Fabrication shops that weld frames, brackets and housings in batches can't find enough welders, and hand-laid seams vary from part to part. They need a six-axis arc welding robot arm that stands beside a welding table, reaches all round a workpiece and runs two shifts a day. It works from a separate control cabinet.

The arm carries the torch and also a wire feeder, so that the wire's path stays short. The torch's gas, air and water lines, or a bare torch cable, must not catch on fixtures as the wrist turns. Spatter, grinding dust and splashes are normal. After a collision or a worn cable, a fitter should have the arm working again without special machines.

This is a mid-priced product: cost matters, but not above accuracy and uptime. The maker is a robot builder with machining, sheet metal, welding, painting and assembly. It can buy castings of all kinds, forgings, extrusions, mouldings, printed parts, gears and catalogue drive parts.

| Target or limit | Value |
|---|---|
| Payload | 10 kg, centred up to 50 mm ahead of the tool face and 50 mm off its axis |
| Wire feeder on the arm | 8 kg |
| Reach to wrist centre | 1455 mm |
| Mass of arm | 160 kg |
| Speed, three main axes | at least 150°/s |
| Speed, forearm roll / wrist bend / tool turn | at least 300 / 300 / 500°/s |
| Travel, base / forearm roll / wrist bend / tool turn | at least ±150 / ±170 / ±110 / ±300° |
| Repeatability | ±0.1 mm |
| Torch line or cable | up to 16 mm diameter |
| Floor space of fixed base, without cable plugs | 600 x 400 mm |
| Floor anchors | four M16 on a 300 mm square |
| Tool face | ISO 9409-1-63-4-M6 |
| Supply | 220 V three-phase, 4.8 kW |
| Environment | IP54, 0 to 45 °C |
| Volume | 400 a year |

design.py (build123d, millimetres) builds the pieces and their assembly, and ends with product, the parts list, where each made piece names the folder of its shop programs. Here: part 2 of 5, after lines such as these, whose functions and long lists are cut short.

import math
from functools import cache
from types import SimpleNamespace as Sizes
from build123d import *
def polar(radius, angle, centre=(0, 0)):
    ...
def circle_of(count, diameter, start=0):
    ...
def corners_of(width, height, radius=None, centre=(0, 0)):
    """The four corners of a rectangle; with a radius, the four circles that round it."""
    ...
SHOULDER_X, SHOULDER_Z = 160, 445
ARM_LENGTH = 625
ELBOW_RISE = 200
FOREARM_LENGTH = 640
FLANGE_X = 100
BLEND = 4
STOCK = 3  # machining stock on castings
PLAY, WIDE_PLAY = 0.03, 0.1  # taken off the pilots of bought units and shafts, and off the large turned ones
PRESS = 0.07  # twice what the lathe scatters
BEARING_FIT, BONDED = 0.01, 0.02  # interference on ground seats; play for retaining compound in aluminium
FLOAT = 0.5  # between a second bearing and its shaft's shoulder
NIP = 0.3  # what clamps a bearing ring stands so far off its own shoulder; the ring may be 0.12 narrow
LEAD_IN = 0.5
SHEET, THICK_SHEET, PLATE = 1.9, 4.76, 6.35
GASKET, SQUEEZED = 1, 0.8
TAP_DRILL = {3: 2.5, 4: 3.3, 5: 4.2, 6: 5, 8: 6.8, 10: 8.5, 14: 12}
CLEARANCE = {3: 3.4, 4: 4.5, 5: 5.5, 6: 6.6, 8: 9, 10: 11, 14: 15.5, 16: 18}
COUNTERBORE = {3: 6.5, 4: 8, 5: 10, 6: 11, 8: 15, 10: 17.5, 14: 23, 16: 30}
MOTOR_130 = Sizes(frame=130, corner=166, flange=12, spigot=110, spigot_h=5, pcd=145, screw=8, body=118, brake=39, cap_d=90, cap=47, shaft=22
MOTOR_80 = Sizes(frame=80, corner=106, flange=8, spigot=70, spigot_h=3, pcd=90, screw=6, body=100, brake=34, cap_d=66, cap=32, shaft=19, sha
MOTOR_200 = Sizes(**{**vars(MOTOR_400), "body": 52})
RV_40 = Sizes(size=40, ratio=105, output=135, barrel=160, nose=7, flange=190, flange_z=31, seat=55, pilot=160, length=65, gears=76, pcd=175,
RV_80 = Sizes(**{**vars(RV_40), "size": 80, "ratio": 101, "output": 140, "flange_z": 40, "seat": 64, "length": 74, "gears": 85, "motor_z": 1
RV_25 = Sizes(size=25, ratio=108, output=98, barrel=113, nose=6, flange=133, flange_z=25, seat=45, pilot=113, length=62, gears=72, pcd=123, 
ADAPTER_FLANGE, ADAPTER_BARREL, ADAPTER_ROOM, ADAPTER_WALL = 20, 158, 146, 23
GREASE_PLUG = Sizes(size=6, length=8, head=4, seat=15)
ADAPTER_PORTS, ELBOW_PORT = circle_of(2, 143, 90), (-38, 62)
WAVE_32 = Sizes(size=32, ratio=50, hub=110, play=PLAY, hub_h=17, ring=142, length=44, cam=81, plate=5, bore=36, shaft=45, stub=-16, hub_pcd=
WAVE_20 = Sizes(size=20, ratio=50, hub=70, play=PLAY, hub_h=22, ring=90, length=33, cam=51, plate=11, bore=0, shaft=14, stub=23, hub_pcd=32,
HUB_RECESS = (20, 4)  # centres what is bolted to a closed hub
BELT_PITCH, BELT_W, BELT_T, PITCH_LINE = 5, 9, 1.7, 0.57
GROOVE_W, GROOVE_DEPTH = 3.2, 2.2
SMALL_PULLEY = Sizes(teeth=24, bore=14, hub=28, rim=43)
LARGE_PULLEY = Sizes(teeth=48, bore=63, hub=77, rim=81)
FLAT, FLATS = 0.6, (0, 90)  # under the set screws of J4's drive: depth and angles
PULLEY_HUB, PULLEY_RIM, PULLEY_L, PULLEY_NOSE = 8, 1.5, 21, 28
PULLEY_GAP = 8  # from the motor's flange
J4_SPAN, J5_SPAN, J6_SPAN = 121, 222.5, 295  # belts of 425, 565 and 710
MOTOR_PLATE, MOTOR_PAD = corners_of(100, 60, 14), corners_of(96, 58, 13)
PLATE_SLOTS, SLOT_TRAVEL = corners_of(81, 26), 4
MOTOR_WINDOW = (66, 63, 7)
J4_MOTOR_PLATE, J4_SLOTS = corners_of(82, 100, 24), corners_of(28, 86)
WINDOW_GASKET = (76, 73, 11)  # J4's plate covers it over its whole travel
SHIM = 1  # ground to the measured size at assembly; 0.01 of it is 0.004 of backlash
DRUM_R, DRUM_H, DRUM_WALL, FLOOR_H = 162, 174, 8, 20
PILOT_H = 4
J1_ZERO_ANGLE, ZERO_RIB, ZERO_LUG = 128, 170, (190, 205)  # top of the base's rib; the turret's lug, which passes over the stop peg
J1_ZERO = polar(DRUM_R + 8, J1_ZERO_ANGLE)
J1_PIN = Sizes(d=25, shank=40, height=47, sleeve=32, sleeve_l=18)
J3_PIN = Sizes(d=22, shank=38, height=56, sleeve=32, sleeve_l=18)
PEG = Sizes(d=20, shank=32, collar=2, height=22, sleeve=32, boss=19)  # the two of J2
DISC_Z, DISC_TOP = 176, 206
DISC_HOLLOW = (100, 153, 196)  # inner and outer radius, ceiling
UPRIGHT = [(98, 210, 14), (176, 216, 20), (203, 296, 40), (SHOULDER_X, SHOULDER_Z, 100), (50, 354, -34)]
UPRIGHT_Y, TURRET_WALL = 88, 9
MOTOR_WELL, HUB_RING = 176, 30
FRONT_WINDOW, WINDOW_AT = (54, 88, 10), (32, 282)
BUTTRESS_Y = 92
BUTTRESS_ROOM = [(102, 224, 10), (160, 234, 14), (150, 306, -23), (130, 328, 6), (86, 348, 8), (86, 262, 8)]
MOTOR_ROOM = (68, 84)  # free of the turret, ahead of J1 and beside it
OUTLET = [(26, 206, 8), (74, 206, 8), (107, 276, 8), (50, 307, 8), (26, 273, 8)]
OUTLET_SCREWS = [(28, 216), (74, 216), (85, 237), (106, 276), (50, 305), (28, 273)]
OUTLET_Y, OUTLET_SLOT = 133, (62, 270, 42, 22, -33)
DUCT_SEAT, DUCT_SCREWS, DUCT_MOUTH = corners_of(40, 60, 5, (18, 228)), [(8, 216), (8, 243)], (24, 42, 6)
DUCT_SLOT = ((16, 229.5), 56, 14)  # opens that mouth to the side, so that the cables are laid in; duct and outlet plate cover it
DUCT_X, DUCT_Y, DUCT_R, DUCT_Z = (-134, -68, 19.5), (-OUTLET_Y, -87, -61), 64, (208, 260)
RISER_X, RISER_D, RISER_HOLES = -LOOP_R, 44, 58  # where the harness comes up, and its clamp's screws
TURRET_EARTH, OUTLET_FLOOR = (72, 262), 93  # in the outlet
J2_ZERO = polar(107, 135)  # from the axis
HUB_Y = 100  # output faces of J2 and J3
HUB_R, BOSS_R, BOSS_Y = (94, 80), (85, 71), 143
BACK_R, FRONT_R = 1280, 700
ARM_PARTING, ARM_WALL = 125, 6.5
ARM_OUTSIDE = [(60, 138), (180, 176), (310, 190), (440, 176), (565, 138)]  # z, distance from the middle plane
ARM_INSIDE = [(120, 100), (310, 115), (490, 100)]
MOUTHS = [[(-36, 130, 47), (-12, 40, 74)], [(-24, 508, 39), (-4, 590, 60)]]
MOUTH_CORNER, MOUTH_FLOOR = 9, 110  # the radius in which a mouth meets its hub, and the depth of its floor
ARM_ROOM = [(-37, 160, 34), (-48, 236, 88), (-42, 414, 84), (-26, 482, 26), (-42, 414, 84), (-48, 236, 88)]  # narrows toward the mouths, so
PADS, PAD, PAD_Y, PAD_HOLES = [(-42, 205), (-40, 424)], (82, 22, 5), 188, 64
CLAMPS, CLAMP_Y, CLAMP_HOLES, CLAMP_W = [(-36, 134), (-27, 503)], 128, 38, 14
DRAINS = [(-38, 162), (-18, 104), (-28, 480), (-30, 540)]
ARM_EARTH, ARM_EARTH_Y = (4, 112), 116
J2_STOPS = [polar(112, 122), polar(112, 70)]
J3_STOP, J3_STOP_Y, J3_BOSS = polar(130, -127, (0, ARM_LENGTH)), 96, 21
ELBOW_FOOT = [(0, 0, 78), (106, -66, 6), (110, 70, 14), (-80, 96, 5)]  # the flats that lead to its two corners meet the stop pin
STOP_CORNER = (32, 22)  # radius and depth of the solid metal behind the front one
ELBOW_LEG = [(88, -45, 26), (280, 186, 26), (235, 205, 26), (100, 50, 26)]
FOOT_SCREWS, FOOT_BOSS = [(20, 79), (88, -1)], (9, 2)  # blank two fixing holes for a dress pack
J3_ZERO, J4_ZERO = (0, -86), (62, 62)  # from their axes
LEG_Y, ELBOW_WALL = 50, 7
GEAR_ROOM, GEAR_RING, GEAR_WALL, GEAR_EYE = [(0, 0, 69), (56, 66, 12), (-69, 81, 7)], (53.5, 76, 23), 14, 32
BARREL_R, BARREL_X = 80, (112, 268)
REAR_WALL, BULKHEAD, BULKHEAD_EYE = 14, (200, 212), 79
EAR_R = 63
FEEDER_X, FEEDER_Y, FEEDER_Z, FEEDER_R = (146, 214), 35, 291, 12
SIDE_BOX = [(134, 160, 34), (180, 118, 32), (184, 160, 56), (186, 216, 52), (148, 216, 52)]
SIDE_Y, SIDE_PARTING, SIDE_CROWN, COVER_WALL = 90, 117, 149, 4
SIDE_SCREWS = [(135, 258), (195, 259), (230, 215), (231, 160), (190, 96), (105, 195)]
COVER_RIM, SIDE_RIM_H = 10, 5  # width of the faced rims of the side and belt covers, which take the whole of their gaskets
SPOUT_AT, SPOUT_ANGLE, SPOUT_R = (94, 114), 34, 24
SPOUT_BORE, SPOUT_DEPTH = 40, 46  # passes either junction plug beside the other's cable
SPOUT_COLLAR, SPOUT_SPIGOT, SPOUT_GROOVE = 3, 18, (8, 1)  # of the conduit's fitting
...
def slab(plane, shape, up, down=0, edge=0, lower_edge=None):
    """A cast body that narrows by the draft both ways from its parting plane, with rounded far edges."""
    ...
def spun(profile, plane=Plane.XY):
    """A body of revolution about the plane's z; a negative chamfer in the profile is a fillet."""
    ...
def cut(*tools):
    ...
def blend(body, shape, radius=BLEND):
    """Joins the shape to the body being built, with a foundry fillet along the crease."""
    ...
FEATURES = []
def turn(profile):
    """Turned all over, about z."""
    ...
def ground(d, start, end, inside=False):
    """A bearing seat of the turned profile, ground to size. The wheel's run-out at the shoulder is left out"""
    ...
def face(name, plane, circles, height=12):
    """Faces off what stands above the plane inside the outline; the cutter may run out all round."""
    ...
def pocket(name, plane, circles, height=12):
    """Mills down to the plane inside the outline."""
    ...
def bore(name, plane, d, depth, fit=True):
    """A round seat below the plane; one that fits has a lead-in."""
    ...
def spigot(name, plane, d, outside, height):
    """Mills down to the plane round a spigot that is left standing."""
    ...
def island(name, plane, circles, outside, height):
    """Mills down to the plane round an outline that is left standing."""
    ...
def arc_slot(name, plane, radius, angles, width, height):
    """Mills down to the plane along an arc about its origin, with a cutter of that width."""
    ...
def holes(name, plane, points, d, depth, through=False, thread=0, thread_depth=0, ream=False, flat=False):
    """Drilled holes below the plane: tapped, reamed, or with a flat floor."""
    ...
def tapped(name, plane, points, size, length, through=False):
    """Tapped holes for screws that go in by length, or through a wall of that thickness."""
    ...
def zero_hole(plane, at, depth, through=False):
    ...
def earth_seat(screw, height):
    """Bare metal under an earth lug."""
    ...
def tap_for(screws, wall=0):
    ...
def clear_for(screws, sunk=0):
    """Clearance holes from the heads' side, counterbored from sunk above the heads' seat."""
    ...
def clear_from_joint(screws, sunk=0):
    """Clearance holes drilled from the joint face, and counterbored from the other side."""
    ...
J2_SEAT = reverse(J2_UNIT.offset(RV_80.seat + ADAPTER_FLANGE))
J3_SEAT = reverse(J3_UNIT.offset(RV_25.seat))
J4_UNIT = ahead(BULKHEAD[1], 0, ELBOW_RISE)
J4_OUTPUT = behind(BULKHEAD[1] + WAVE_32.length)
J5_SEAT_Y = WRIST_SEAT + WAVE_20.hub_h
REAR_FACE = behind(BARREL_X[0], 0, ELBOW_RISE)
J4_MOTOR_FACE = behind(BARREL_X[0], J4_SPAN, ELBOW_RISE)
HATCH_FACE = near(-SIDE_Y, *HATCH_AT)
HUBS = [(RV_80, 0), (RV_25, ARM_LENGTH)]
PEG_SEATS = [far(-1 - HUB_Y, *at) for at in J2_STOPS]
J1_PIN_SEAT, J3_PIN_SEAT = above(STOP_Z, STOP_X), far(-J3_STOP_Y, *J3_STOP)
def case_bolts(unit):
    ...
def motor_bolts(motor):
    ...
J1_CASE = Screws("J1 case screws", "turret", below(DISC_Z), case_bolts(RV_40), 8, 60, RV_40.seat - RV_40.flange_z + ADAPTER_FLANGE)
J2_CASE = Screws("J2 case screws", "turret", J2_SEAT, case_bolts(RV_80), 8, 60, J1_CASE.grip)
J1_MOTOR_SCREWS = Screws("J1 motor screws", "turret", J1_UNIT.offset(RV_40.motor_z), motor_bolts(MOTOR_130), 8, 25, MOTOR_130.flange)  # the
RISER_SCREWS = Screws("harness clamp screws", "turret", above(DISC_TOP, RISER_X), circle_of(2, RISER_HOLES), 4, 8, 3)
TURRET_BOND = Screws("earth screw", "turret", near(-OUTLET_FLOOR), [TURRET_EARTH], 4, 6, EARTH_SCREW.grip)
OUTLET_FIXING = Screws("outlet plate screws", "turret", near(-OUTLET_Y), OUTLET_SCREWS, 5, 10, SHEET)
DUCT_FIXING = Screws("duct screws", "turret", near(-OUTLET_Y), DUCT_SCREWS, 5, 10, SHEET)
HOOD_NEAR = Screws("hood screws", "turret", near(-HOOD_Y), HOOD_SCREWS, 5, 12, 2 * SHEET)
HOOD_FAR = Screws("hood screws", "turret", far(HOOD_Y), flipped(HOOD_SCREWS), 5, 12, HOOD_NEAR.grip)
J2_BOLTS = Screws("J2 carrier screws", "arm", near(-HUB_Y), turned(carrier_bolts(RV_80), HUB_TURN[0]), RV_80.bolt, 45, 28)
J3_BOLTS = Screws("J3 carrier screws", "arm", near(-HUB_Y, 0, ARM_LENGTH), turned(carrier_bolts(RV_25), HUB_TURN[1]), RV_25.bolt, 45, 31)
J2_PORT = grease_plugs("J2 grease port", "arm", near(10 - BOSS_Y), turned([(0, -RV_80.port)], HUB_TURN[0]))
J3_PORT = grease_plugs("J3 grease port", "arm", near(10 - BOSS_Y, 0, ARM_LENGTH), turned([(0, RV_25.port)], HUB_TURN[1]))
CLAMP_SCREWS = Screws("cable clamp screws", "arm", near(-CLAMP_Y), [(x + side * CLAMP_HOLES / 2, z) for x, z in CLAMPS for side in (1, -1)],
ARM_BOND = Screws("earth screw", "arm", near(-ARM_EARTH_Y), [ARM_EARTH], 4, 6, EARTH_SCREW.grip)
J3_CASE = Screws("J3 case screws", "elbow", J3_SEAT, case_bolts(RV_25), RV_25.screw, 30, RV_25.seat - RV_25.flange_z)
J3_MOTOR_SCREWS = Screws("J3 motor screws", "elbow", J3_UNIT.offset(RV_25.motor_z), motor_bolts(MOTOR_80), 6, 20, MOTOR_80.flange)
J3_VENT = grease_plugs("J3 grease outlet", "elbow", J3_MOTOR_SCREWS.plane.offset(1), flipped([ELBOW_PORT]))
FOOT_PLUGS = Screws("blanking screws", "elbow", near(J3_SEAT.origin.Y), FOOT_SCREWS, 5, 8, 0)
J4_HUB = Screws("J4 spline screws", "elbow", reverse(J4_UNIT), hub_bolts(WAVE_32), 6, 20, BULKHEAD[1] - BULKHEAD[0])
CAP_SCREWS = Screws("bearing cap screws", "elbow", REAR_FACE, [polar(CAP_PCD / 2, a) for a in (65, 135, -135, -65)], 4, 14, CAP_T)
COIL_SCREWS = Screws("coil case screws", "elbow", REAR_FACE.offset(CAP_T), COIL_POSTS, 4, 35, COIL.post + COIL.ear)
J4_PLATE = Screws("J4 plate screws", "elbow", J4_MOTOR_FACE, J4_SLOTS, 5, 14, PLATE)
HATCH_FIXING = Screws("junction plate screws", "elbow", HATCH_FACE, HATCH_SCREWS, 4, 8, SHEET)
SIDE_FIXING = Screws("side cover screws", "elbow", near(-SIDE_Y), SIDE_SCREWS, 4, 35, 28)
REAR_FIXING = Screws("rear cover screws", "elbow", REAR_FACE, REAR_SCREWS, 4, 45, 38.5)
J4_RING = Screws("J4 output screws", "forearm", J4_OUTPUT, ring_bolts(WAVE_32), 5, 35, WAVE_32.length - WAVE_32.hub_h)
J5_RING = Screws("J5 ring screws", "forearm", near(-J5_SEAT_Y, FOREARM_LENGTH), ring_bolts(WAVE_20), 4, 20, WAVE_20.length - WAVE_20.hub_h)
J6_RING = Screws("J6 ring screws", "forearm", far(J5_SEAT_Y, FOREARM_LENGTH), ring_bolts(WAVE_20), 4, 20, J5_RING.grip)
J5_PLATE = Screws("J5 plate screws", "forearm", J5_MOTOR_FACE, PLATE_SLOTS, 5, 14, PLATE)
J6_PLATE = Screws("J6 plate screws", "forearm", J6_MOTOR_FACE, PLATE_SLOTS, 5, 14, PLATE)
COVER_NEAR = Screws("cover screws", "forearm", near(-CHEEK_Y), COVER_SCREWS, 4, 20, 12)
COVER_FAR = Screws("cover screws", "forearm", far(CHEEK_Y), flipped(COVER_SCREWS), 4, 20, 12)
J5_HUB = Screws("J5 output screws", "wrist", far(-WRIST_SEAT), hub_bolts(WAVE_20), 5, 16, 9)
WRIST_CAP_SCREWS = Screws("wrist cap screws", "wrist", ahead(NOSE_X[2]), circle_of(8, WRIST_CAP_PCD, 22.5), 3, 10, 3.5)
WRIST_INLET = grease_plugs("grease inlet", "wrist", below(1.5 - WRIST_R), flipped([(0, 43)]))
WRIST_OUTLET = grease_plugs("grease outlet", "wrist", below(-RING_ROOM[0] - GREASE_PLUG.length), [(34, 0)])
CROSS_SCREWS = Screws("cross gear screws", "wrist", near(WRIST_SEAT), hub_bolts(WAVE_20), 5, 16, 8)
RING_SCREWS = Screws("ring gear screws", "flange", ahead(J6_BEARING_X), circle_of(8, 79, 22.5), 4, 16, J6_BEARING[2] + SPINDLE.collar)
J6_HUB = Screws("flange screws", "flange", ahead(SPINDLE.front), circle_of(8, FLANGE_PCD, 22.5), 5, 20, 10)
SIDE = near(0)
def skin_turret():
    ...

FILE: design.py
@cache
def room_turret():
    wall, shoulder, seat = TURRET_WALL, (SHOULDER_X, SHOULDER_Z), -J2_SEAT.origin.Y
    with BuildPart() as hollow:
        add(prism(SIDE, inset(UPRIGHT, wall), wall - UPRIGHT_Y, seat + STOCK - wall))
        add(prism(SIDE, BUTTRESS_ROOM, 0, BUTTRESS_Y - wall))
        cut(rod(SIDE, MOTOR_WELL / 2 + wall, -100, 100, shoulder), prism(SIDE, corners_of(400, 60, 2, (100, DISC_TOP - 29)), -100, 100))
        add(prism(ahead(0, *WINDOW_AT), corners_of(*FRONT_WINDOW), 60, 260))
    with BuildPart() as outlet:
        add(prism(SIDE, inset(OUTLET, 6), OUTLET_FLOOR + 2, OUTLET_Y + 10))
        cut(*(rod(SIDE, 8, 0, 150, at) for at in OUTLET_SCREWS), rod(above(0), DRUM_R, DISC_Z, DUCT_Z[0] + 1))
        add(prism(ahead(0, -107, 230), corners_of(*DUCT_MOUTH), -12, 44))
    with BuildPart() as room:
        add(prism(above(0), corners_of(MOTOR_ROOM[0] + 40, MOTOR_ROOM[1] + 100, 4, ((MOTOR_ROOM[0] - 40) / 2, (100 - MOTOR_ROOM[1]) / 2)), DISC_TOP + 1, 520))
        add(rod(above(0), ADAPTER_BARREL / 2 + 3, DISC_TOP + 1, 242))
        add(rod(above(0), ADAPTER_BARREL / 2 - STOCK, DISC_Z - 20, DISC_TOP + 10))
        add(spun([(DISC_HOLLOW[0], DISC_Z - 20), (DISC_HOLLOW[1], DISC_Z - 20), (DISC_HOLLOW[1], DISC_HOLLOW[2], -BLEND), (DISC_HOLLOW[0], DISC_HOLLOW[2], -BLEND)]))
        add(rod(SIDE, ADAPTER_BARREL / 2 - STOCK, -20, seat + 15, shoulder))
        add(rod(SIDE, MOTOR_WELL / 2, -UPRIGHT_Y - 15, seat - HUB_RING, shoulder))
        add([hollow.part, outlet.part])
    return room.part


def make_turret():
    with BuildPart() as turret:
        add(skin_turret())
        cut(room_turret())
        face("underside", below(DISC_Z), [(0, 0, DRUM_R + 5)])
        bore("J1 adapter seat", below(DISC_Z), ADAPTER_BARREL, DISC_TOP + 2 - DISC_Z)
        bore("harness hole", below(DISC_HOLLOW[2] - 1, RISER_X), RISER_D, DISC_TOP + 2 - DISC_HOLLOW[2], fit=False)
        tap_for(J1_CASE)
        zero_hole(below(ZERO_LUG[0]), flipped([J1_ZERO])[0], ZERO_LUG[1] - ZERO_LUG[0], through=True)
        zero_hole(J2_SEAT, J2_ZERO, 20)
        earth_seat(TURRET_BOND, 2)
        tap_for(RISER_SCREWS)
        pocket("J2 face", J2_SEAT, [(0, 0, RV_80.flange / 2 + 1.5)])
        bore("J2 adapter seat", J2_SEAT, ADAPTER_BARREL, HUB_RING + 1)
        tap_for(J2_CASE)
        pocket("outlet face", near(-OUTLET_Y), corners_of(146, 114, 10, (57, 262)), 4)
        pocket("cable slot", near(DUCT_SLOT[2] + 3 - OUTLET_Y), slot(*DUCT_SLOT), DUCT_SLOT[2] + 4)
        tap_for(OUTLET_FIXING)
        tap_for(DUCT_FIXING, wall=15)
        tap_for(HOOD_NEAR)
        tap_for(HOOD_FAR)
    return turret.part


ADAPTER_TOP = RV_40.motor_z - RV_40.seat


def adapter_profile():
    """From the reducer's face to the motor's."""
    top, (_, seal, seal_w) = ADAPTER_TOP, RV_40.seal
    pilot, spigot = RV_40.length - RV_40.seat + 1, MOTOR_130.spigot_h + 1
    return [(RV_40.pilot / 2, 0, 1), (RV_40.flange / 2, 0, LEAD_IN), (RV_40.flange / 2, ADAPTER_FLANGE, LEAD_IN), ((ADAPTER_BARREL - WIDE_PLAY) / 2, ADAPTER_FLANGE), ((ADAPTER_BARREL - WIDE_PLAY) / 2, top, 1),
            (MOTOR_130.spigot / 2, top, LEAD_IN), (MOTOR_130.spigot / 2, top - spigot), (seal / 2, top - spigot, LEAD_IN), (seal / 2, top - spigot - seal_w), (seal / 2 - 6, top - spigot - seal_w),
            (seal / 2 - 6, top - ADAPTER_WALL), (ADAPTER_ROOM / 2, top - ADAPTER_WALL, -BLEND), (ADAPTER_ROOM / 2, pilot), (RV_40.pilot / 2, pilot)]


def make_motor_adapter():
    """Gear room and motor seat of J1 and J2."""
    with BuildPart() as adapter:
        turn(adapter_profile())
        holes("case screws", below(0), case_bolts(RV_40), CLEARANCE[RV_40.screw], ADAPTER_FLANGE, through=True)
        tapped("motor screws", above(ADAPTER_TOP), motor_bolts(MOTOR_130), MOTOR_130.screw, J1_MOTOR_SCREWS.length - MOTOR_130.flange)
        holes("grease outlets", above(ADAPTER_TOP), ADAPTER_PORTS, TAP_DRILL[GREASE_PLUG.size], ADAPTER_WALL + 2.5, thread=GREASE_PLUG.size, thread_depth=GREASE_PLUG.length + 3)
    return adapter.part


def arm_outline(wall=0):
    """Two hubs, joined by a convex arc behind and a hollow one in front."""
    hubs = [(Vector(0, z), r - wall) for (_, z), r in zip(HUBS, HUB_R)]
    ends = []
    for radius, way in ((BACK_R - wall, -1), (FRONT_R + wall, 1)):
        d0, d1 = (radius + way * r for _, r in hubs)
        z = (d0**2 - d1**2 + ARM_LENGTH**2) / (2 * ARM_LENGTH)
        centre = Vector(math.sqrt(d0**2 - z**2), z)
        a, b = (at + (centre - at).normalized() * way * r for at, r in hubs)
        ends.append((a, centre - Vector(radius, 0), b))
    (back0, back, back1), (front0, front, front1) = ends
    tips = [at + Vector(0, way * r) for (at, r), way in zip(hubs, (-1, 1))]
    return Face(Wire([Edge.make_three_point_arc(*p) for p in ((back0, tips[0], front0), (front0, front, front1), (front1, tips[1], back1), (back1, back, back0))]))


def arm_bow(wall=0):
    """The arm as seen from the front: it bows outward between its hubs."""
    inside, outside = ([(-y + way * wall, z) for z, y in rows] for rows, way in ((ARM_INSIDE, -1), (ARM_OUTSIDE, 1)))
    with BuildPart() as body:
        with BuildSketch(Plane.YZ):
            with BuildLine():
                for side in (inside, outside):
                    Spline(side, tangents=((0, 1), (0, 1)))
                for k, z in ((0, -120), (-1, ARM_LENGTH + 120)):
                    Polyline(inside[k], (inside[k][0], z), (outside[k][0], z), outside[k])
            make_face()
        extrude(amount=200, both=True)
    return body.part


@cache
def skin_lower_arm():
    parting = near(-ARM_PARTING)
    with BuildPart() as body:
        add(slab(parting, arm_outline(), 80, 40))
        add(arm_bow(), mode=Mode.INTERSECT)
        fillet([e for e in body.edges() if len([f for f in body.faces() if f.geom_type == GeomType.CONE and e in f.edges()]) == 1 and e.center().Y < -ARM_PARTING], 9)
        fillet([e for e in body.edges() if e.bounding_box().min.Y > 5 - ARM_PARTING and e.bounding_box().size.Z > 5], 6)
        for (unit, z), r in zip(HUBS, BOSS_R):
            add(slab(parting, [(0, z, r)], BOSS_Y - ARM_PARTING, 0, 3))
            add(slab(parting, [(0, z, unit.output / 2 + 8)], 0, ARM_PARTING - HUB_Y + PILOT_H + STOCK))
        for x, z in PADS:
            blend(body, slab(parting, corners_of(*PAD, (x, z)), PAD_Y + 2 - ARM_PARTING), 2.5)
        add(slab(parting, [(*J3_STOP, J3_BOSS)], 0, ARM_PARTING - J3_STOP_Y + STOCK))
    return body.part


def mouth_outline(k, *bosses):
    """What the hub and the bosses leave of a mouth, with round corners."""
    with BuildSketch(mode=Mode.PRIVATE) as mouth:
        add(outline(inset(MOUTHS[k], MOUTH_CORNER)))
        cut(*(outline([circle]) for circle in inset([(0, HUBS[k][1], BOSS_R[k] + 1), *bosses], -MOUTH_CORNER)))
        offset(amount=MOUTH_CORNER)
    return mouth.face()


@cache
def room_lower_arm():
    top = HUB_Y + PEG.shank + 7  # of the stops' bosses, two of which swell out of the rails
    with BuildPart() as room:
        extrude(SIDE * arm_outline(ARM_WALL + 1), 200, dir=(0, -1, 0))
        add(arm_bow(ARM_WALL), mode=Mode.INTERSECT)
        add(prism(SIDE, ARM_ROOM, MOUTH_FLOOR + 1, 200), mode=Mode.INTERSECT)
        for k, boss in enumerate([(*J2_STOPS[1], PEG.boss), (*J3_STOP, J3_BOSS)]):
            add(slab(near(-top), mouth_outline(k, boss), 0, top - MOUTH_FLOOR, BLEND))
            extrude(near(-top) * mouth_outline(k), 200 - top, dir=(0, -1, 0))
        cut(*(prism(SIDE, corners_of(CLAMP_HOLES + 12, CLAMP_W + 2, 6, at), 90, CLAMP_Y + 2) for at in CLAMPS))
        cut(rod(SIDE, 8, 90, ARM_EARTH_Y + 2, ARM_EARTH), rod(SIDE, PEG.boss - 1, 90, top, J2_STOPS[0]))
    return room.part

def make_lower_arm():
    with BuildPart() as arm:
        add(skin_lower_arm())
        cut(room_lower_arm())
        holes("drains", near(-ARM_PARTING), DRAINS, CLEARANCE[6], 30, through=True)
        for unit, z in HUBS:
            rim = far(PILOT_H - HUB_Y, 0, z)
            pocket("hub face", rim, [(0, 0, unit.output / 2 + 8.5)])
            bore("carrier seat", rim, unit.output, PILOT_H)
        holes("J2 stop seats", far(2 - HUB_Y), flipped(J2_STOPS), PEG.sleeve + 2, 3, flat=True)
        pocket("J3 stop face", far(-J3_STOP_Y), flipped([(*J3_STOP, J3_BOSS + 4)]))
        for seat in PEG_SEATS:
            bore("stop peg hole", seat, PEG.d, PEG.shank + 1)
        bore("stop pin hole", J3_PIN_SEAT, J3_PIN.d, J3_PIN.shank)
        for bolts, port in ((J2_BOLTS, J2_PORT), (J3_BOLTS, J3_PORT)):
            clear_for(bolts, sunk=BOSS_Y - HUB_Y - bolts.grip + 1)
            holes(port.name + ", head", port.plane.offset(11), port.points, GREASE_PLUG.seat, 11, flat=True)
            holes(port.name, port.plane, port.points, TAP_DRILL[port.size], BOSS_Y - HUB_Y - 8, thread=port.size, thread_depth=port.length + 3)
        for at in PADS:
            pocket("dress pad", near(-PAD_Y), corners_of(PAD[0] + 8, PAD[1] + 8, 10, at), 6)
        tapped("dress pad holes", near(-PAD_Y), [(x + side * PAD_HOLES / 2, z) for x, z in PADS for side in (1, -1)], 6, 16, through=True)
        for at in CLAMPS:
            pocket("cable clamp seat", CLAMP_SCREWS.plane, corners_of(CLAMP_HOLES + 16, CLAMP_W + 6, 7, at), 4)
        tap_for(CLAMP_SCREWS)
        earth_seat(ARM_BOND, 2)
        for at in (J2_ZERO, moved([J3_ZERO], (0, ARM_LENGTH))[0]):
            zero_hole(far(-HUB_Y), flipped([at])[0], MOUTH_FLOOR + BLEND - HUB_Y, through=True)
    return arm.part


TEARDROP = [(0, 0, BARREL_R), (-J4_SPAN, 0, EAR_R)]
J4_AXIS = ahead(0, 0, ELBOW_RISE)


def ends_drafted(start, end, z, plane=SIDE):
    """Gives draft to the two end faces of a body that lies along x in the mould."""
    return slab(plane, corners_of(end - start, 300, 6, ((start + end) / 2, z)), 190, 190)


@cache
def skin_elbow_housing():
    (rear, front), seat, motor = BARREL_X, -J3_SEAT.origin.Y, RV_25.motor_z - HUB_Y
    with BuildPart() as ear:
        add(prism(REAR_FACE, inset(TEARDROP, 0.5), -40, 20))
        add(ends_drafted(rear - STOCK - 3, rear + REAR_WALL + 4, ELBOW_RISE), mode=Mode.INTERSECT)
    with BuildPart() as rear_sand:
        add(rod(J4_AXIS, BARREL_R + 4, rear - 70, rear))
        cut(ends_drafted(rear - STOCK - 2, front, ELBOW_RISE), slab(SIDE, SIDE_BOX, SIDE_Y + STOCK))
    with BuildPart() as body:
        add(rod(J4_AXIS, BARREL_R, rear - 60, front + 80))
        blend(body, slab(SIDE, ELBOW_LEG, seat + STOCK, LEG_Y, 22, 14), 2 * BLEND)
        blend(body, slab(SIDE, SIDE_BOX, SIDE_Y + STOCK), 3)
        for x in FEEDER_X:
            blend(body, slab(SIDE, corners_of(2 * FEEDER_R, 50, 5, (x, FEEDER_Z + STOCK - 25)), FEEDER_Y + FEEDER_R, FEEDER_Y + FEEDER_R, 4), 3)
        cut(rear_sand.part)
        add(slab(SIDE, corners_of(400, 500, 6, (front + STOCK + 1 - 200, 100)), 100, 100), mode=Mode.INTERSECT)
        add(ear.part)
        add(slab(SIDE, ELBOW_FOOT, seat + STOCK, motor + STOCK, 3))
        add([slab(near(-seat), [(*at, FOOT_BOSS[0])], STOCK + FOOT_BOSS[1], 0, 1) for at in FOOT_SCREWS])
        add(slab(SIDE, [(0, J3_ZERO[1] + 16, 10), (*J3_ZERO, 9)], seat))
        add(slab(SIDE, corners_of(20, 18, 4, (front + STOCK - 10, ELBOW_RISE + J4_ZERO[1])), 0, J4_ZERO[0] + 8))
    return body.part


@cache
def room_elbow_housing():
    (rear, front), wall, seat, motor = BARREL_X, ELBOW_WALL, -J3_SEAT.origin.Y, RV_25.motor_z - HUB_Y
    eye = BULKHEAD_EYE / 2
    with BuildPart() as hollow:
        add(slab(SIDE, inset(ELBOW_LEG, wall), seat + STOCK - wall, LEG_Y - wall, 15, 7))
        add(prism(SIDE, inset(SIDE_BOX, wall + 2), 20, SIDE_Y - 8))
        cut(*(rod(SIDE, SCREW_BOSS, SIDE_Y - 14, SIDE_Y, at) for at in SIDE_SCREWS))
        cut(rod(SIDE, STOP_CORNER[0], seat - STOP_CORNER[1], 100, ELBOW_FOOT[1][:2]))
        cut(rod(SIDE, 79, -100, 100), rod(SIDE, 10, 30, 100, FOOT_SCREWS[1]), rod(J4_AXIS, BARREL_R - 1, BULKHEAD[0] - STOCK, front + 60))
        cut(prism(ahead(0, 0, 210), corners_of(220, 200, 4), 80, rear + REAR_WALL), prism(J4_AXIS, corners_of(220, 300, 4), front - wall, front + 60))
    with BuildPart() as gears:
        add(prism(SIDE, GEAR_ROOM, GEAR_WALL - motor, seat - wall))
        cut(rod(SIDE, GEAR_RING[1], seat - GEAR_RING[2], seat), rod(SIDE, SCREW_BOSS, seat - GEAR_RING[2] + 4, seat, FOOT_SCREWS[0]))
        cut(*(rod(SIDE, SCREW_BOSS, -motor, 22 - motor, at) for at in J3_MOTOR_SCREWS.points))
    with BuildPart() as room:
        add(spun([(0, rear - 15), ((CAP_PILOT - STOCK) / 2, rear - 15), ((CAP_PILOT - STOCK) / 2, rear + REAR_WALL), (BARREL_R - wall, rear + REAR_WALL), (BARREL_R - wall, BULKHEAD[0] - STOCK), (eye, BULKHEAD[0] - STOCK),
                  (eye, BULKHEAD[1] + 6), (WAVE_32.ring / 2 - 1, BULKHEAD[1] + 6), (WAVE_32.ring / 2 - 1, front + 15), (0, front + 15)], J4_AXIS))
        add(hollow.part)
        add(prism(HATCH_FACE, corners_of(*HATCH), -25, 15))
        add([gears.part, rod(SIDE, GEAR_RING[0], 20, seat + 15), rod(SIDE, GEAR_EYE / 2, -motor - 15, 20)])
    return room.part


def make_elbow_housing():
    front, motor, (_, seal, seal_w) = ahead(BARREL_X[1], 0, ELBOW_RISE), J3_MOTOR_SCREWS.plane, RV_25.seal
    shoulder = MOTOR_80.spigot_h + 1 + seal_w
    with BuildPart() as elbow:
        add(skin_elbow_housing())
        cut(room_elbow_housing())
        pocket("J3 face", J3_SEAT, [(0, 0, RV_25.flange / 2 + 1.5)])
        bore("J3 case seat", J3_SEAT, RV_25.pilot, RV_25.length - RV_25.seat + 1)
        tap_for(J3_CASE)
        holes("blanking seats", FOOT_PLUGS.plane.offset(6), FOOT_SCREWS, COUNTERBORE[FOOT_PLUGS.size], 6, flat=True)
        tap_for(FOOT_PLUGS)
        zero_hole(J3_SEAT, J3_ZERO, 20)
        face("side cover face", near(-SIDE_Y), inset(SIDE_BOX, -5))
        tap_for(SIDE_FIXING)
        tap_for(HATCH_FIXING)
        pocket("J3 motor face", motor, [(0, 0, MOTOR_80.corner / 2 + 2)])
        bore("J3 motor seat", motor, MOTOR_80.spigot, MOTOR_80.spigot_h + 1)
        bore("J3 seal seat", motor.offset(-MOTOR_80.spigot_h - 1), seal, seal_w)
        bore("input gear way", motor.offset(-shoulder), GEAR_EYE + 2 * STOCK, GEAR_WALL + STOCK - shoulder, fit=False)
        tap_for(J3_MOTOR_SCREWS)
        holes(J3_VENT.name + ", head", J3_VENT.plane.offset(STOCK), J3_VENT.points, GREASE_PLUG.seat, STOCK, flat=True)
        tap_for(J3_VENT, wall=GEAR_WALL + 1)
        bore("lead hole", far(LEG_Y + 1, *LEAD_HOLE[:2]), LEAD_HOLE[2], ELBOW_WALL + 3, fit=False)
        face("front face", front, [(0, 0, BARREL_R + 22)])
        zero_hole(front, J4_ZERO, 17, through=True)
        bore("J4 room", front, WAVE_32.ring + 4, BARREL_X[1] - BULKHEAD[1] - 3, fit=False)
        bore("J4 spline seat", J4_UNIT.offset(3), WAVE_32.hub, 3)
        holes(J4_HUB.name, J4_UNIT, flipped(J4_HUB.points), CLEARANCE[J4_HUB.size], J4_HUB.grip + STOCK, through=True)
        pocket("rear face", REAR_FACE, inset(TEARDROP, -1.5), 16)
        bore("bearing cap seat", REAR_FACE, CAP_PILOT, REAR_WALL + 1)
        holes("J4 screw seats", J4_HUB.plane.offset(J4_HUB.grip + 4), J4_HUB.points, COUNTERBORE[J4_HUB.size], 4, flat=True)
        pocket("gasket seat", J4_MOTOR_FACE.offset(-SQUEEZED), corners_of(*WINDOW_GASKET), SQUEEZED)
        pocket("J4 motor window", J4_MOTOR_FACE.offset(-REAR_WALL - 5), corners_of(*MOTOR_WINDOW), REAR_WALL + 5)
        for screws in (CAP_SCREWS, J4_PLATE, REAR_FIXING):
            tap_for(screws)
        face("feeder pads", above(FEEDER_Z), corners_of(120, 110, 5, (sum(FEEDER_X) / 2, 0)))
        tapped("feeder holes", above(FEEDER_Z), [(x, side * FEEDER_Y) for x in FEEDER_X for side in (1, -1)], 6, 9)
    return elbow.part


SPOUT = Plane((SPOUT_AT[0], -SIDE_PARTING, SPOUT_AT[1]), (0, 1, 0), (math.cos(math.radians(SPOUT_ANGLE)), 0, math.sin(math.radians(SPOUT_ANGLE))))
SPOUT_SCREW = far(SPOUT_R - SIDE_PARTING, *polar(SPOUT_GROOVE[0], SPOUT_ANGLE, SPOUT_AT))


@cache
def skin_side_cover():
    with BuildPart() as body:
        add(slab(near(-SIDE_PARTING), SIDE_BOX, SIDE_CROWN - SIDE_PARTING, SIDE_PARTING - SIDE_Y + 25, 29, 0))
        blend(body, spun([(0, -STOCK), (SPOUT_R, 1 - STOCK, -2), (SPOUT_R, 60), (0, 60)], SPOUT), 10)
        split(bisect_by=near(STOCK - SIDE_Y))
    return body.part


@cache
def room_side_cover():
    with BuildPart() as room:
        add(slab(near(-SIDE_PARTING), inset(SIDE_BOX, COVER_WALL), SIDE_CROWN - SIDE_PARTING - COVER_WALL, SIDE_PARTING - SIDE_Y - SIDE_RIM_H, 25, 0))
        add(prism(SIDE, inset(SIDE_BOX, COVER_RIM), SIDE_Y - 12, SIDE_PARTING))
        cut(*(rod(SIDE, SCREW_BOSS, 0, SIDE_CROWN, at) for at in SIDE_SCREWS))
        add(rod(SPOUT, SPOUT_BORE / 2 - 2, -10, 70))
    return room.part


def make_side_cover():
    with BuildPart() as cover:
        add(skin_side_cover())
        cut(room_side_cover())
        face("joint face", far(-SIDE_Y - SQUEEZED), flipped(inset(SIDE_BOX, -15)))
        clear_from_joint(SIDE_FIXING, sunk=SIDE_CROWN - SIDE_Y - SIDE_FIXING.grip)
        tapped("set screw", SPOUT_SCREW, [(0, 0)], 4, SPOUT_R - SPOUT_BORE / 2 + 2.5, through=True)
        face("spout face", reverse(SPOUT), [(0, 0, SPOUT_R + 4)], STOCK + 1)
        bore("fitting seat", reverse(SPOUT), SPOUT_BORE, SPOUT_DEPTH)
    return cover.part


@cache
def skin_dish(screws, circles, height, radius, rim):
    """A cover, with stock on its rim."""
    return slab(screws.plane.offset(SQUEEZED - STOCK), circles, height + STOCK - SQUEEZED, 0, radius)


@cache
def room_dish(screws, circles, height, radius, rim):
    """Leaves a rim of that width, and a boss for each screw."""
    with BuildPart() as room:
        add(slab(screws.plane.offset(-STOCK), inset(circles, rim), height + STOCK - COVER_WALL, 0, radius - rim))
        cut(*(rod(screws.plane, SCREW_BOSS - 0.5, -2 * STOCK, height, at) for at in screws.points))
    return room.part


REAR_DISH = (REAR_FIXING, tuple(TEARDROP), REAR_COVER_L, REAR_COVER_R, COVER_WALL)


def make_rear_cover():
    with BuildPart() as cover:
        add(skin_dish(*REAR_DISH))
        cut(room_dish(*REAR_DISH))
        face("joint face", reverse(REAR_FACE.offset(SQUEEZED)), inset(TEARDROP, -5))
        bore("cap relief", reverse(REAR_FACE.offset(SQUEEZED)), CAP_D + 2 * CAP_RELIEF.gap, CAP_RELIEF.depth, fit=False)
        clear_from_joint(REAR_FIXING, sunk=REAR_COVER_L - REAR_FIXING.grip)
        bore("torch cable hole", REAR_FACE.offset(REAR_COVER_L + 1), TORCH_HOLE, COVER_WALL + 2, fit=False)
    return cover.part


X_AXIS = ahead(0)


def neck_body():
    (tip, r), end = NECK[-1], BRIDGE_X[0] + 80
    with BuildPart() as neck:
        with BuildSketch(Plane.XZ):
            with BuildLine():
                Line(*NECK[:2])
                Spline(NECK[1:])
                Polyline((tip, r), (end, r), (end, 0), (SEAM_X, 0), NECK[0])
            make_face()
        revolve(axis=Axis.X)
        lip = SIDE.from_local_coords(NECK_LIP)
        cut(Solid.make_box(200, 200, 100, Plane(lip, z_dir=SIDE.from_local_coords(polar(1, NECK_SLOPE - 90)), x_dir=(0, 1, 0)).shift_origin(lip - Vector(0, 100, 0))))
    return neck.part


@cache
def skin_forearm():
    spigot = J4_OUTPUT.origin.X
    with BuildPart() as body:
        add(rod(X_AXIS, BARREL_R, spigot - 10, SEAM_X))
        add(ends_drafted(spigot - STOCK - 2, 400, 0), mode=Mode.INTERSECT)
        add(neck_body())
        add(slab(SIDE, CHEEK, CHEEK_Y + STOCK, CHEEK_Y + STOCK))
        add(slab(SIDE, BRIDGE, GAP_Y + 8, GAP_Y + 8, 22))
        add(slab(SIDE, corners_of(24, 18, 4, (SEAM_X + 13, J4_ZERO[1])), 0, J4_ZERO[0] + 8))
        add(slab(SIDE, [(FOREARM_LENGTH + J5_ZERO - 14, 0, 10), (FOREARM_LENGTH + J5_ZERO, 0, 9)], 0, GAP_Y + 15))
    return body.part


@cache
def gap_forearm():
    """Between the cheeks, and under the bridge."""
    (rear, front), tip = BRIDGE_X, FOREARM_LENGTH + 90
    with BuildPart() as gap:
        add(prism(SIDE, [(rear + 10, -90, 10), (tip, -90, 10), (tip, 130, 10), (front + 12, 130, 10), (front - 28, BRIDGE_FLOOR + 30, -30), (rear + 10, BRIDGE_FLOOR - 10, 10)], -GAP_Y, GAP_Y))
        cut(neck_body())
    return gap.part


@cache
def room_forearm():
    wall, web = FOREARM_WALL, GAP_Y + FOREARM_WALL
    boss, core, trough = TORCH_TUBE.front - TORCH_TUBE.seat_l, TORCH_TUBE.bore / 2 - 2, TORCH_TUBE.front + 6
    with BuildPart() as room:
        add(prism(SIDE, [(294, 0, 10), (330, 6, 10), (360, 4, -14), (456, 36, 18), (456, 70, 18), (352, 38, 64), (298, 40, 14)], -GAP_Y, GAP_Y))
        cut(rod(X_AXIS, TROUGH_R + TROUGH_WALL, boss, BRIDGE_X[1]))
        add(spun([(0, 278), (66, 278), (50, 296), (30, 322), (TROUGH_R + 2, boss), (core, boss), (core, trough), (TROUGH_R, trough), (TROUGH_R, BRIDGE_X[1] + 10), (0, BRIDGE_X[1] + 10)], X_AXIS))
        for way, motor, other in ((1, J5_MOTOR, J6_MOTOR), (-1, J6_MOTOR, J5_MOTOR)):
            side = lambda shape, start, end: prism(SIDE, shape, way * start, way * end)
            with BuildPart(mode=Mode.PRIVATE) as belt_room:
                add(side(inset(CHEEK, wall + 2), web, CHEEK_Y + 15))
                cut(*(side([(*at, SCREW_BOSS)], 0, 120) for at in COVER_SCREWS))
                cut(side([(FOREARM_LENGTH, 0, WAVE_20.ring / 2 + 5)], 0, J5_SEAT_Y + 6), side(moved(MOTOR_PAD, motor), 0, MOTOR_Y + 2))
            add(belt_room.part)
            add(side(corners_of(*MOTOR_WINDOW, motor), 50, MOTOR_Y + 5))
            add(side(corners_of(38, 50, 10, (other[0] - way * 2, other[1])), 50, web + 3))
            add(side([(FOREARM_LENGTH, 0, J5_HOLE / 2 - STOCK)], 50, J5_SEAT_Y + 10))
    return room.part


def make_forearm():
    seam = behind(SEAM_X)
    with BuildPart() as forearm:
        add(skin_forearm())
        cut(gap_forearm(), room_forearm())
        face("J4 face", J4_OUTPUT, [(0, 0, BARREL_R + 5)])
        spigot("J4 spigot", seam, WAVE_32.ring, BARREL_R + 2, SEAM_X - J4_OUTPUT.origin.X)
        bore("J4 pilot", J4_OUTPUT, WAVE_32.pilot, PILOT_H)
        bore("guard tube seat", J4_OUTPUT.offset(-PILOT_H), J4_TUBE.seat, J4_TUBE.seat_l)
        bore("guard tube mouth", J4_OUTPUT.offset(-PILOT_H - J4_TUBE.seat_l), J4_TUBE.bore, 6, fit=False)
        bore("torch tube seat", behind(TORCH_TUBE.front - TORCH_TUBE.seat_l), TORCH_TUBE.seat, TORCH_TUBE.seat_l)
        holes("torch way", behind(TORCH_TUBE.front), [(0, 0)], TORCH_TUBE.bore, 8, through=True)
        tap_for(J4_RING)
        zero_hole(behind(SEAM_X + 1), (-J4_ZERO[0], J4_ZERO[1]), 12)
        zero_hole(far(GAP_Y + 15), (FOREARM_LENGTH + J5_ZERO, 0), 15, through=True)
        for cover, plate, ring, way in ((COVER_NEAR, J5_PLATE, J5_RING, list), (COVER_FAR, J6_PLATE, J6_RING, flipped)):
            face("cover face", cover.plane, way(inset(CHEEK, -5)))
            tap_for(cover)
            pocket("motor plate seat", plate.plane, corners_of(104, 62, 13), 16)
            tap_for(plate, wall=MOTOR_Y - GAP_Y)
            pocket("J5 boss", ring.plane.offset(3), [(0, 0, WAVE_20.ring / 2 + 6)], 5)
            bore("J5 seat", ring.plane.offset(3), WAVE_20.ring, 3)
            bore("J5 hole", ring.plane, J5_HOLE, J5_SEAT_Y - GAP_Y + 1, fit=False)
            tap_for(ring, wall=J5_SEAT_Y - GAP_Y)
    return forearm.part


RIGHT_DISH, LEFT_DISH = (COVER_NEAR, tuple(CHEEK), COVER_H, COVER_R, COVER_RIM), (COVER_FAR, tuple(flipped(CHEEK)), COVER_H, COVER_R, COVER_RIM)


def belt_cover(screws, circles, height, radius, rim):
    with BuildPart() as cover:
        add(skin_dish(screws, circles, height, radius, rim))
        cut(room_dish(screws, circles, height, radius, rim))
        face("joint face", reverse(screws.plane.offset(SQUEEZED)), inset(flipped(circles), -5))
        clear_from_joint(screws, sunk=height - screws.grip)
    return cover.part


def make_right_belt_cover():
    return belt_cover(*RIGHT_DISH)


def make_left_belt_cover():
    return belt_cover(*LEFT_DISH)


@cache
def skin_wrist_body():
    back, shoulder, front = NOSE_X
    with BuildPart() as body:
        add(rod(SIDE, WRIST_R, -WRIST_Y - 10, WRIST_Y + 10))
        add(spun([(0, back), (NOSE_BACK, back), (NOSE_R, shoulder), (NOSE_R, front + 10), (0, front + 10)], X_AXIS))
        add(slab(above(0), corners_of(200, 2 * (WRIST_Y + STOCK), 3, (front + STOCK + 1 - 100, 0)), 80, 80), mode=Mode.INTERSECT)
    return body.part


@cache
def gap_wrist_body():
    """Between the ears."""
    return prism(above(0), corners_of(100, YOKE[1] - YOKE[0], 3, (NOSE_X[0] - 50, sum(YOKE) / 2)), -80, 80)


@cache
def room_wrist_body():
    """The gear room: the pinion in the far ear, the ring gear round the spindle's rear seal."""
    (pinion, ceiling), (ring, floor), (boss, boss_x), end = PINION_ROOM, RING_ROOM, SEAL_BOSS, NOSE_X[2] + 15
    seat, step = J6_BEARING[1] / 2 - STOCK, J6_BEARING_X + STOCK
    with BuildPart() as room:
        add(spun([(0, YOKE[1] - 5), (SEALING_CAP[0] / 2 - 5, YOKE[1] - 5), (SEALING_CAP[0] / 2 - 5, ceiling), (pinion, ceiling, -2), (pinion, WRIST_Y + 15), (0, WRIST_Y + 15)], far(0)))
        add(spun([(0, NOSE_X[0] - 5), (MOUTH_R + 7, NOSE_X[0] - 5), (MOUTH_R, SPINDLE.rear), (MOUTH_R, boss_x + 2), (boss, boss_x + 2), (boss, floor, -1.5), (ring, floor, -1.5),
                  (ring, step), (seat, step), (seat, end), (0, end)], X_AXIS))
    return room.part


def make_wrist_body():
    front, side, seal_face = ahead(NOSE_X[2]), far(WRIST_Y), ahead(SEAL_BOSS[1])
    with BuildPart() as wrist:
        add(skin_wrist_body())
        cut(gap_wrist_body(), room_wrist_body())
        face("front face", front, [(0, 0, NOSE_R + 5)])
        bore("J6 bearing seat", front, J6_BEARING[1], NOSE_X[2] - J6_BEARING_X)
        bore("ring gear way", ahead(J6_BEARING_X), J6_BEARING[1] - 2 * RACE, J6_BEARING_X - SEAL_BOSS[1] - 4, fit=False)
        pocket("seal face", seal_face, [(0, 0, SEAL_BOSS[0] + 1.5)], 4)
        bore("rear seal seat", seal_face, *REAR_SEAL[1:])
        tap_for(WRIST_CAP_SCREWS)
        for plane in (near(-WRIST_Y), side):
            face("side face", plane, corners_of(190, 140, 5))
        bore("J5 seat", near(-WRIST_Y), WAVE_20.hub, WRIST_Y - WRIST_SEAT)
        bore("ear bearing seat", side, EAR_BEARING[1] + BONDED, EAR_BEARING[2])
        bore("sealing cap seat", far(PINION_ROOM[1]), *SEALING_CAP)
        bore("driver hole", far(PINION_ROOM[1] - SEALING_CAP[1]), SEALING_CAP[0] - 4, 2, fit=False)
        clear_from_joint(J5_HUB, sunk=YOKE[0] + WRIST_SEAT - J5_HUB.grip + 3)
        zero_hole(side, (J5_ZERO, 0), 6)
        for port in (WRIST_INLET, WRIST_OUTLET):
            holes(port.name + ", head", port.plane.offset(5), port.points, GREASE_PLUG.seat, 5, flat=True)
            tap_for(port, wall=GREASE_PLUG.length + STOCK)  # well into the cored room, wherever the core has lain
    return wrist.part


# ---- Turned pieces


def pulley_radius(pulley):
    return pulley.teeth * BELT_PITCH / math.tau - PITCH_LINE


def key_slot(plane, width, length):
    """A closed keyway, milled from the plane that touches the shaft."""
    floor = plane.offset(-width / 2 - 0.5)
    pocket("keyway", floor, [((width - length) / 2, 0, width / 2), ((length - width) / 2, 0, width / 2)], width)


def flats(plane, d, length):
    """For set screws, milled from the shaft's end down to the plane."""
    for angle in FLATS:
        size = (36, 24) if angle else (24, 36)
        pocket("flat", plane, corners_of(*size, 10, polar(d / 2 - FLAT + 12, angle * plane.z_dir.Z)), length)


def keyway(bore_d, width, start, end):
    reach = bore_d / 2 + width / 2 - 0.2
    FEATURES.append(Sizes(kind="keyway", width=width, reach=reach, start=start, end=end))
    cut(Solid.make_box(reach, width, end - start, Plane((0, -width / 2, start))))


def pulley(size, nose):
    r, teeth_from = pulley_radius(size), PULLEY_HUB + PULLEY_RIM
    end = [((PULLEY_NOSE + PRESS) / 2, PULLEY_L), ((PULLEY_NOSE + PRESS) / 2, PULLEY_L + nose, 0.3)] if nose else []
    with BuildPart() as wheel:
        turn([(size.bore / 2, 0, LEAD_IN), (size.hub / 2, 0, LEAD_IN), (size.hub / 2, PULLEY_HUB), (size.rim / 2, PULLEY_HUB), (size.rim / 2, teeth_from), (r, teeth_from), (r, PULLEY_L), *end, (size.bore / 2, PULLEY_L + nose, LEAD_IN)])
        root = r - GROOVE_DEPTH + GROOVE_W / 2
        FEATURES.append(Sizes(kind="teeth", name="belt grooves", plane=above(teeth_from), count=size.teeth, root=root, radius=r, height=PULLEY_L - teeth_from))
        groove = prism(above(0), [(root, 0, GROOVE_W / 2), (r + 2, 0, GROOVE_W / 2)], teeth_from, PULLEY_L + 1)
        cut(*(Rot(0, 0, 360 * k / size.teeth) * groove for k in range(size.teeth)))
    return wheel.part


def make_small_pulley():
    size = SMALL_PULLEY
    with BuildPart() as wheel:
        add(pulley(size, PULLEY_RIM))
        keyway(size.bore, MOTOR_200.key, 0, PULLEY_L + PULLEY_RIM)
        tapped("set screw", radial(size.hub / 2, PULLEY_HUB / 2), [(0, 0)], 4, 5.5, through=True)
    return wheel.part


def make_large_pulley():
    size = LARGE_PULLEY
    with BuildPart() as wheel:
        add(pulley(size, 0))
        for angle in FLATS:
            tapped("set screw", radial(size.hub / 2, PULLEY_HUB / 2, angle), [(0, 0)], 4, 8, through=True)
    return wheel.part


def make_pulley_flange():
    with BuildPart() as ring:
        turn([(PULLEY_NOSE / 2, 0, 0.3), (SMALL_PULLEY.rim / 2, 0, 0.3), (SMALL_PULLEY.rim / 2, PULLEY_RIM), (PULLEY_NOSE / 2, PULLEY_RIM)])
    return ring.part


DRIVE_START = BARREL_X[0] - PULLEY_GAP - PULLEY_L
DRIVE_L = BULKHEAD[1] + WAVE_32.stub + DRIVE_SHAFT.socket - DRIVE_START

def make_drive_shaft():
    """Hollow; from the J4 pulley to the wave generator."""
    size, journal, shoulder = DRIVE_SHAFT, (J4_BEARING[0] + BEARING_FIT) / 2, PULLEY_L + PULLEY_GAP + J4_BEARING[2] + FLOAT
    seat, head = (LARGE_PULLEY.bore - WIDE_PLAY) / 2, DRIVE_L - size.socket
    with BuildPart() as shaft:
        turn([(size.bore / 2, 0, LEAD_IN), (seat, 0, LEAD_IN), (seat, PULLEY_L), (journal, PULLEY_L), (journal, shoulder), (size.body / 2, shoulder), (size.body / 2, head - 10), (size.head / 2, head - 5),
              (size.head / 2, DRIVE_L, LEAD_IN), (WAVE_32.shaft / 2, DRIVE_L, LEAD_IN), (WAVE_32.shaft / 2, head), (size.neck / 2, head), (size.neck / 2, head - 5), (size.bore / 2, head - 15)])
        ground(2 * journal, PULLEY_L, shoulder)
        flats(below(PULLEY_L), LARGE_PULLEY.bore, PULLEY_L)
        for angle in FLATS:
            tapped("set screw", radial(size.head / 2, DRIVE_L - size.socket / 2, angle), [(0, 0)], 4, 7.5, through=True)
    return shaft.part


def bearing_seat(size, play=BONDED):
    """Radius and depth of the bore for the outer ring."""
    return (size[1] + play) / 2, size[2]


def make_bearing_cap():
    """Carries the J4 drive shaft, its guard and the coil case; its glands hold the wrist's leads. z = 0 on the housing."""
    (seat, width), pilot = bearing_seat(J4_BEARING), (CAP_PILOT - WIDE_PLAY) / 2
    depth = width + SHAFT_GUARD.seat
    with BuildPart() as cap:
        turn([(seat, -depth, LEAD_IN), (pilot, -depth, LEAD_IN), (pilot, 0), (CAP_D / 2, 0), (CAP_D / 2, CAP_T, LEAD_IN), (seat - 2.5, CAP_T, LEAD_IN), (seat - 2.5, 0), (seat, 0)])
        holes("screw holes", above(CAP_T), CAP_SCREWS.points, CLEARANCE[CAP_SCREWS.size], CAP_T, through=True)
        tapped("coil case screws", above(CAP_T), COIL_POSTS, COIL_SCREWS.size, CAP_T, through=True)
        tapped("glands", above(CAP_T), [polar(LEAD_R, a) for a in GLAND_ANGLES], GLAND.size, CAP_T + depth, through=True)
    return cap.part


def guard_tube(size):
    """Keeps cables off what turns beside them."""
    seat, length = (size.seat - PLAY) / 2, size.front - size.rear
    with BuildPart() as pipe:
        turn([(size.bore / 2, 0, 0.4), (size.d / 2, 0, 0.4), (size.d / 2, length - size.seat_l), (seat, length - size.seat_l), (seat, length, 0.3), (size.bore / 2, length, 0.3)])
    return pipe.part


def make_forearm_tube():
    return guard_tube(J4_TUBE)


def make_torch_tube():
    return guard_tube(TORCH_TUBE)


def make_tube_spacer():
    """Goes in before the tubes' compound has cured."""
    inner, outer = (TORCH_TUBE.d + WIDE_PLAY) / 2, (J4_TUBE.bore - WIDE_PLAY) / 2
    with BuildPart() as ring:
        turn([(inner, 0, LEAD_IN), (outer, 0, LEAD_IN), (outer, SPACER.length, LEAD_IN), (inner, SPACER.length, LEAD_IN)])
        pocket("gap", above(-0.5), corners_of(24, SPACER.gap, 4, (outer - 7, 0)), SPACER.length + 1)
    return ring.part


def make_shaft_guard():
    outer, length = (J4_BEARING[1] - WIDE_PLAY) / 2, SHAFT_GUARD.length
    with BuildPart() as guard:
        turn([(outer - SHAFT_GUARD.wall, 0, LEAD_IN), (outer, 0, LEAD_IN), (outer, length, LEAD_IN), (outer - SHAFT_GUARD.wall, length, LEAD_IN)])
    return guard.part


def make_coil_case():
    """Greased. Its ear stands on two posts, and the leads come in through the slot in its floor; z = 0 on the housing."""
    size, back, eye, outer = COIL, COIL_FLOOR - COIL.wall, J4_TUBE.d / 2 + COIL.play, COIL.r + COIL.wall
    ear, top = back + size.ear, COIL_FLOOR + size.room
    with BuildPart() as case:
        turn([(eye, back, LEAD_IN), (size.blank, back), (size.blank, ear), (outer, ear), (outer, top, LEAD_IN), (size.r, top, LEAD_IN), (size.r, COIL_FLOOR), (eye, COIL_FLOOR, LEAD_IN)])
        island("ear", below(ear + 0.5), [(0, 0, outer + 0.5), *((*at, 6) for at in COIL_POSTS)], size.blank + 1, size.ear + 0.5)
        arc_slot("lead slot", below(COIL_FLOOR + 0.5), LEAD_R, (-max(GLAND_ANGLES) - 1, 16 - min(GLAND_ANGLES)), size.way, size.wall + 0.5)
        holes("screw holes", below(back), COIL_POSTS, CLEARANCE[COIL_SCREWS.size], size.ear, through=True)
    return case.part


def make_coil_lid():
    """Its skirt is pushed over the case by hand; z = 0 on the case."""
    size, eye = COIL_LID, TORCH_TUBE.d / 2 + COIL.play
    inner = COIL.r + COIL.wall - size.press / 2
    with BuildPart() as lid:
        turn([(eye, 0, LEAD_IN), (inner, 0), (inner, -size.skirt, LEAD_IN), (inner + size.wall, -size.skirt), (inner + size.wall, size.wall, 1), (eye, size.wall)])
    return lid.part


def make_spindle():
    """J6's hollow shaft. Its journal is shorter than the bearing, so the ring gear clamps the inner ring against the collar; z from the wrist centre."""
    size, journal, shoulder, collar = SPINDLE, (J6_BEARING[0] - BEARING_FIT) / 2, J6_BEARING_X + NIP, J6_BEARING_X + J6_BEARING[2]
    bore_r, rear, front, pilot, rim = size.bore / 2, (REAR_SEAL[0] - PLAY) / 2, (FRONT_SEAL[0] - PLAY) / 2, (size.pilot - PLAY) / 2, J6_BEARING[0] / 2 + RACE
    with BuildPart() as spindle:
        turn([(bore_r, size.rear, 1), (rear, size.rear, 0.8), (rear, size.pilot_x), (pilot, size.pilot_x, LEAD_IN), (pilot, shoulder), (journal, shoulder, LEAD_IN), (journal, collar), (rim, collar),
              (rim, collar + size.collar, LEAD_IN), (front, collar + size.collar), (front, size.front, 1), (bore_r, size.front, LEAD_IN)])
        ground(2 * rear, size.rear, size.pilot_x)
        ground(2 * journal, shoulder, collar)
        ground(2 * front, collar + size.collar, size.front)
        holes("ring gear screws", above(collar + size.collar), RING_SCREWS.points, CLEARANCE[RING_SCREWS.size], RING_SCREWS.grip - NIP, through=True)
        tapped("flange screws", above(size.front), J6_HUB.points, J6_HUB.size, J6_HUB.length - J6_HUB.grip)
    return spindle.part


FRONT_SEAL_X = NOSE_X[2] - 2 - FRONT_SEAL[2]


def make_wrist_cap():
    """Its sleeve clamps the J6 bearing's outer ring, and its flange stands off the wrist body on sealant. It holds the front seal; z from the wrist centre."""
    start, joint, heads, top = J6_BEARING_X + J6_BEARING[2], NOSE_X[2] + NIP, NOSE_X[2] + WRIST_CAP_SCREWS.grip, NOSE_X[2] + WRIST_CAP_T
    sleeve, race, seal, eye = (J6_BEARING[1] - WIDE_PLAY) / 2, J6_BEARING[1] / 2 - RACE - 0.3, FRONT_SEAL[1] / 2, FLANGE_HUB / 2 + 0.5
    with BuildPart() as cap:
        turn([(race, start, 0.3), (sleeve, start, LEAD_IN), (sleeve, joint), (FLANGE_D / 2, joint, LEAD_IN), (FLANGE_D / 2, top, LEAD_IN), (eye, top, LEAD_IN), (eye, FRONT_SEAL_X + FRONT_SEAL[2]),
              (seal, FRONT_SEAL_X + FRONT_SEAL[2]), (seal, FRONT_SEAL_X, LEAD_IN), (race, FRONT_SEAL_X)])
        holes("screw heads", above(top), WRIST_CAP_SCREWS.points, COUNTERBORE[WRIST_CAP_SCREWS.size], top - heads, flat=True)
        holes("screw holes", above(heads), WRIST_CAP_SCREWS.points, CLEARANCE[WRIST_CAP_SCREWS.size], heads - joint, through=True)
        zero_hole(above(top), (J6_ZERO, 0), 5)
    return cap.part


def make_stop_peg():
    """Its shank is bonded in; z = 0 under its collar."""
    shank, r, collar = (PEG.d - PLAY) / 2, PEG.d / 2, PEG.d / 2 + 2.5
    with BuildPart() as peg:
        turn([(0, -PEG.shank), (shank, -PEG.shank, 1), (shank, 0), (collar, 0), (collar, PEG.collar), (r, PEG.collar), (r, PEG.height, 1), (0, PEG.height)])
    return peg.part


def stop_pin(size):
    """Plain, so that no notch starts a crack as it bends. It is bonded in, on the floor of its hole; z = 0 at the mouth."""
    r = (size.d - PLAY) / 2
    with BuildPart() as pin:
        turn([(0, -size.shank), (r, -size.shank, 1), (r, size.height, 1), (0, size.height)])
    return pin.part


def make_j1_stop_pin():
    return stop_pin(J1_PIN)


def make_j3_stop_pin():
    return stop_pin(J3_PIN)


def make_tool_flange():
    """Tool face to ISO 9409-1-63-4-M6, with blind holes; its centring bore is the torch way. z from the wrist centre."""
    top, back, joint, pilot = FLANGE_X, FLANGE_X - FLANGE_T, SPINDLE.front, FRONT_SEAL[0] / 2
    rim, step = (TOOL_RIM[0] - PLAY) / 2, FLANGE_X - TOOL_RIM[1]
    with BuildPart() as flange:
        turn([(TOOL_PILOT / 2, joint, LEAD_IN), (pilot, joint), (pilot, joint - 3, LEAD_IN), (FLANGE_HUB / 2, joint - 3, LEAD_IN), (FLANGE_HUB / 2, back), (FLANGE_D / 2, back, LEAD_IN), (FLANGE_D / 2, step, 2.5), (rim, step), (rim, top, LEAD_IN), (TOOL_PILOT / 2, top, LEAD_IN)])
        holes("flange screws, heads", above(top), J6_HUB.points, COUNTERBORE[J6_HUB.size], top - joint - J6_HUB.grip, flat=True)
        holes("flange screws", above(joint + J6_HUB.grip), J6_HUB.points, CLEARANCE[J6_HUB.size], J6_HUB.grip, through=True)
        tapped("tool screws", above(top), circle_of(4, TOOL_PCD, 45), TOOL_SCREW, 8)
        holes("tool pin", above(top), [polar(TOOL_PCD / 2, 90)], TOOL_PIN, 8, ream=True)
        zero_hole(above(step), (J6_ZERO, 0), step - back, through=True)
    return flange.part


# ---- Sheet pieces


def plate(circles, thickness, cutouts):
    """A flat blank with cut-outs, each an outline."""
    FEATURES.append(Sizes(kind="blank", circles=circles, thickness=thickness, cutouts=cutouts))
    extrude(outline(circles), thickness, dir=(0, 0, 1))
    cut(*(prism(above(0), shape, -1, thickness + 1) for shape in cutouts))


def screw_holes(points, size):
    return [[(*at, CLEARANCE[size] / 2)] for at in points]


def motor_plate(circles, slots):
    """Slides in its slots to tension the belt."""
    width = CLEARANCE[J4_PLATE.size]
    with BuildPart() as sheet:
        plate(circles, PLATE, [[(0, 0, MOTOR_200.spigot / 2 - 0.4)], *(slot(at, width + SLOT_TRAVEL, width) for at in slots)])
        bore("motor seat", above(PLATE), MOTOR_200.spigot, PLATE)
        tapped("motor screws", above(PLATE), motor_bolts(MOTOR_200), MOTOR_200.screw, PLATE, through=True)
    return sheet.part


def make_motor_plate():
    return motor_plate(MOTOR_PLATE, PLATE_SLOTS)


def make_j4_motor_plate():
    return motor_plate(J4_MOTOR_PLATE, J4_SLOTS)


def make_gear_shim():
    """Sets the bevel pair's backlash."""
    with BuildPart() as sheet:
        plate([(0, 0, 27)], SHIM, [[(0, 0, HUB_RECESS[0] / 2 + 0.5)], *screw_holes(CROSS_SCREWS.points, CROSS_SCREWS.size)])
    return sheet.part
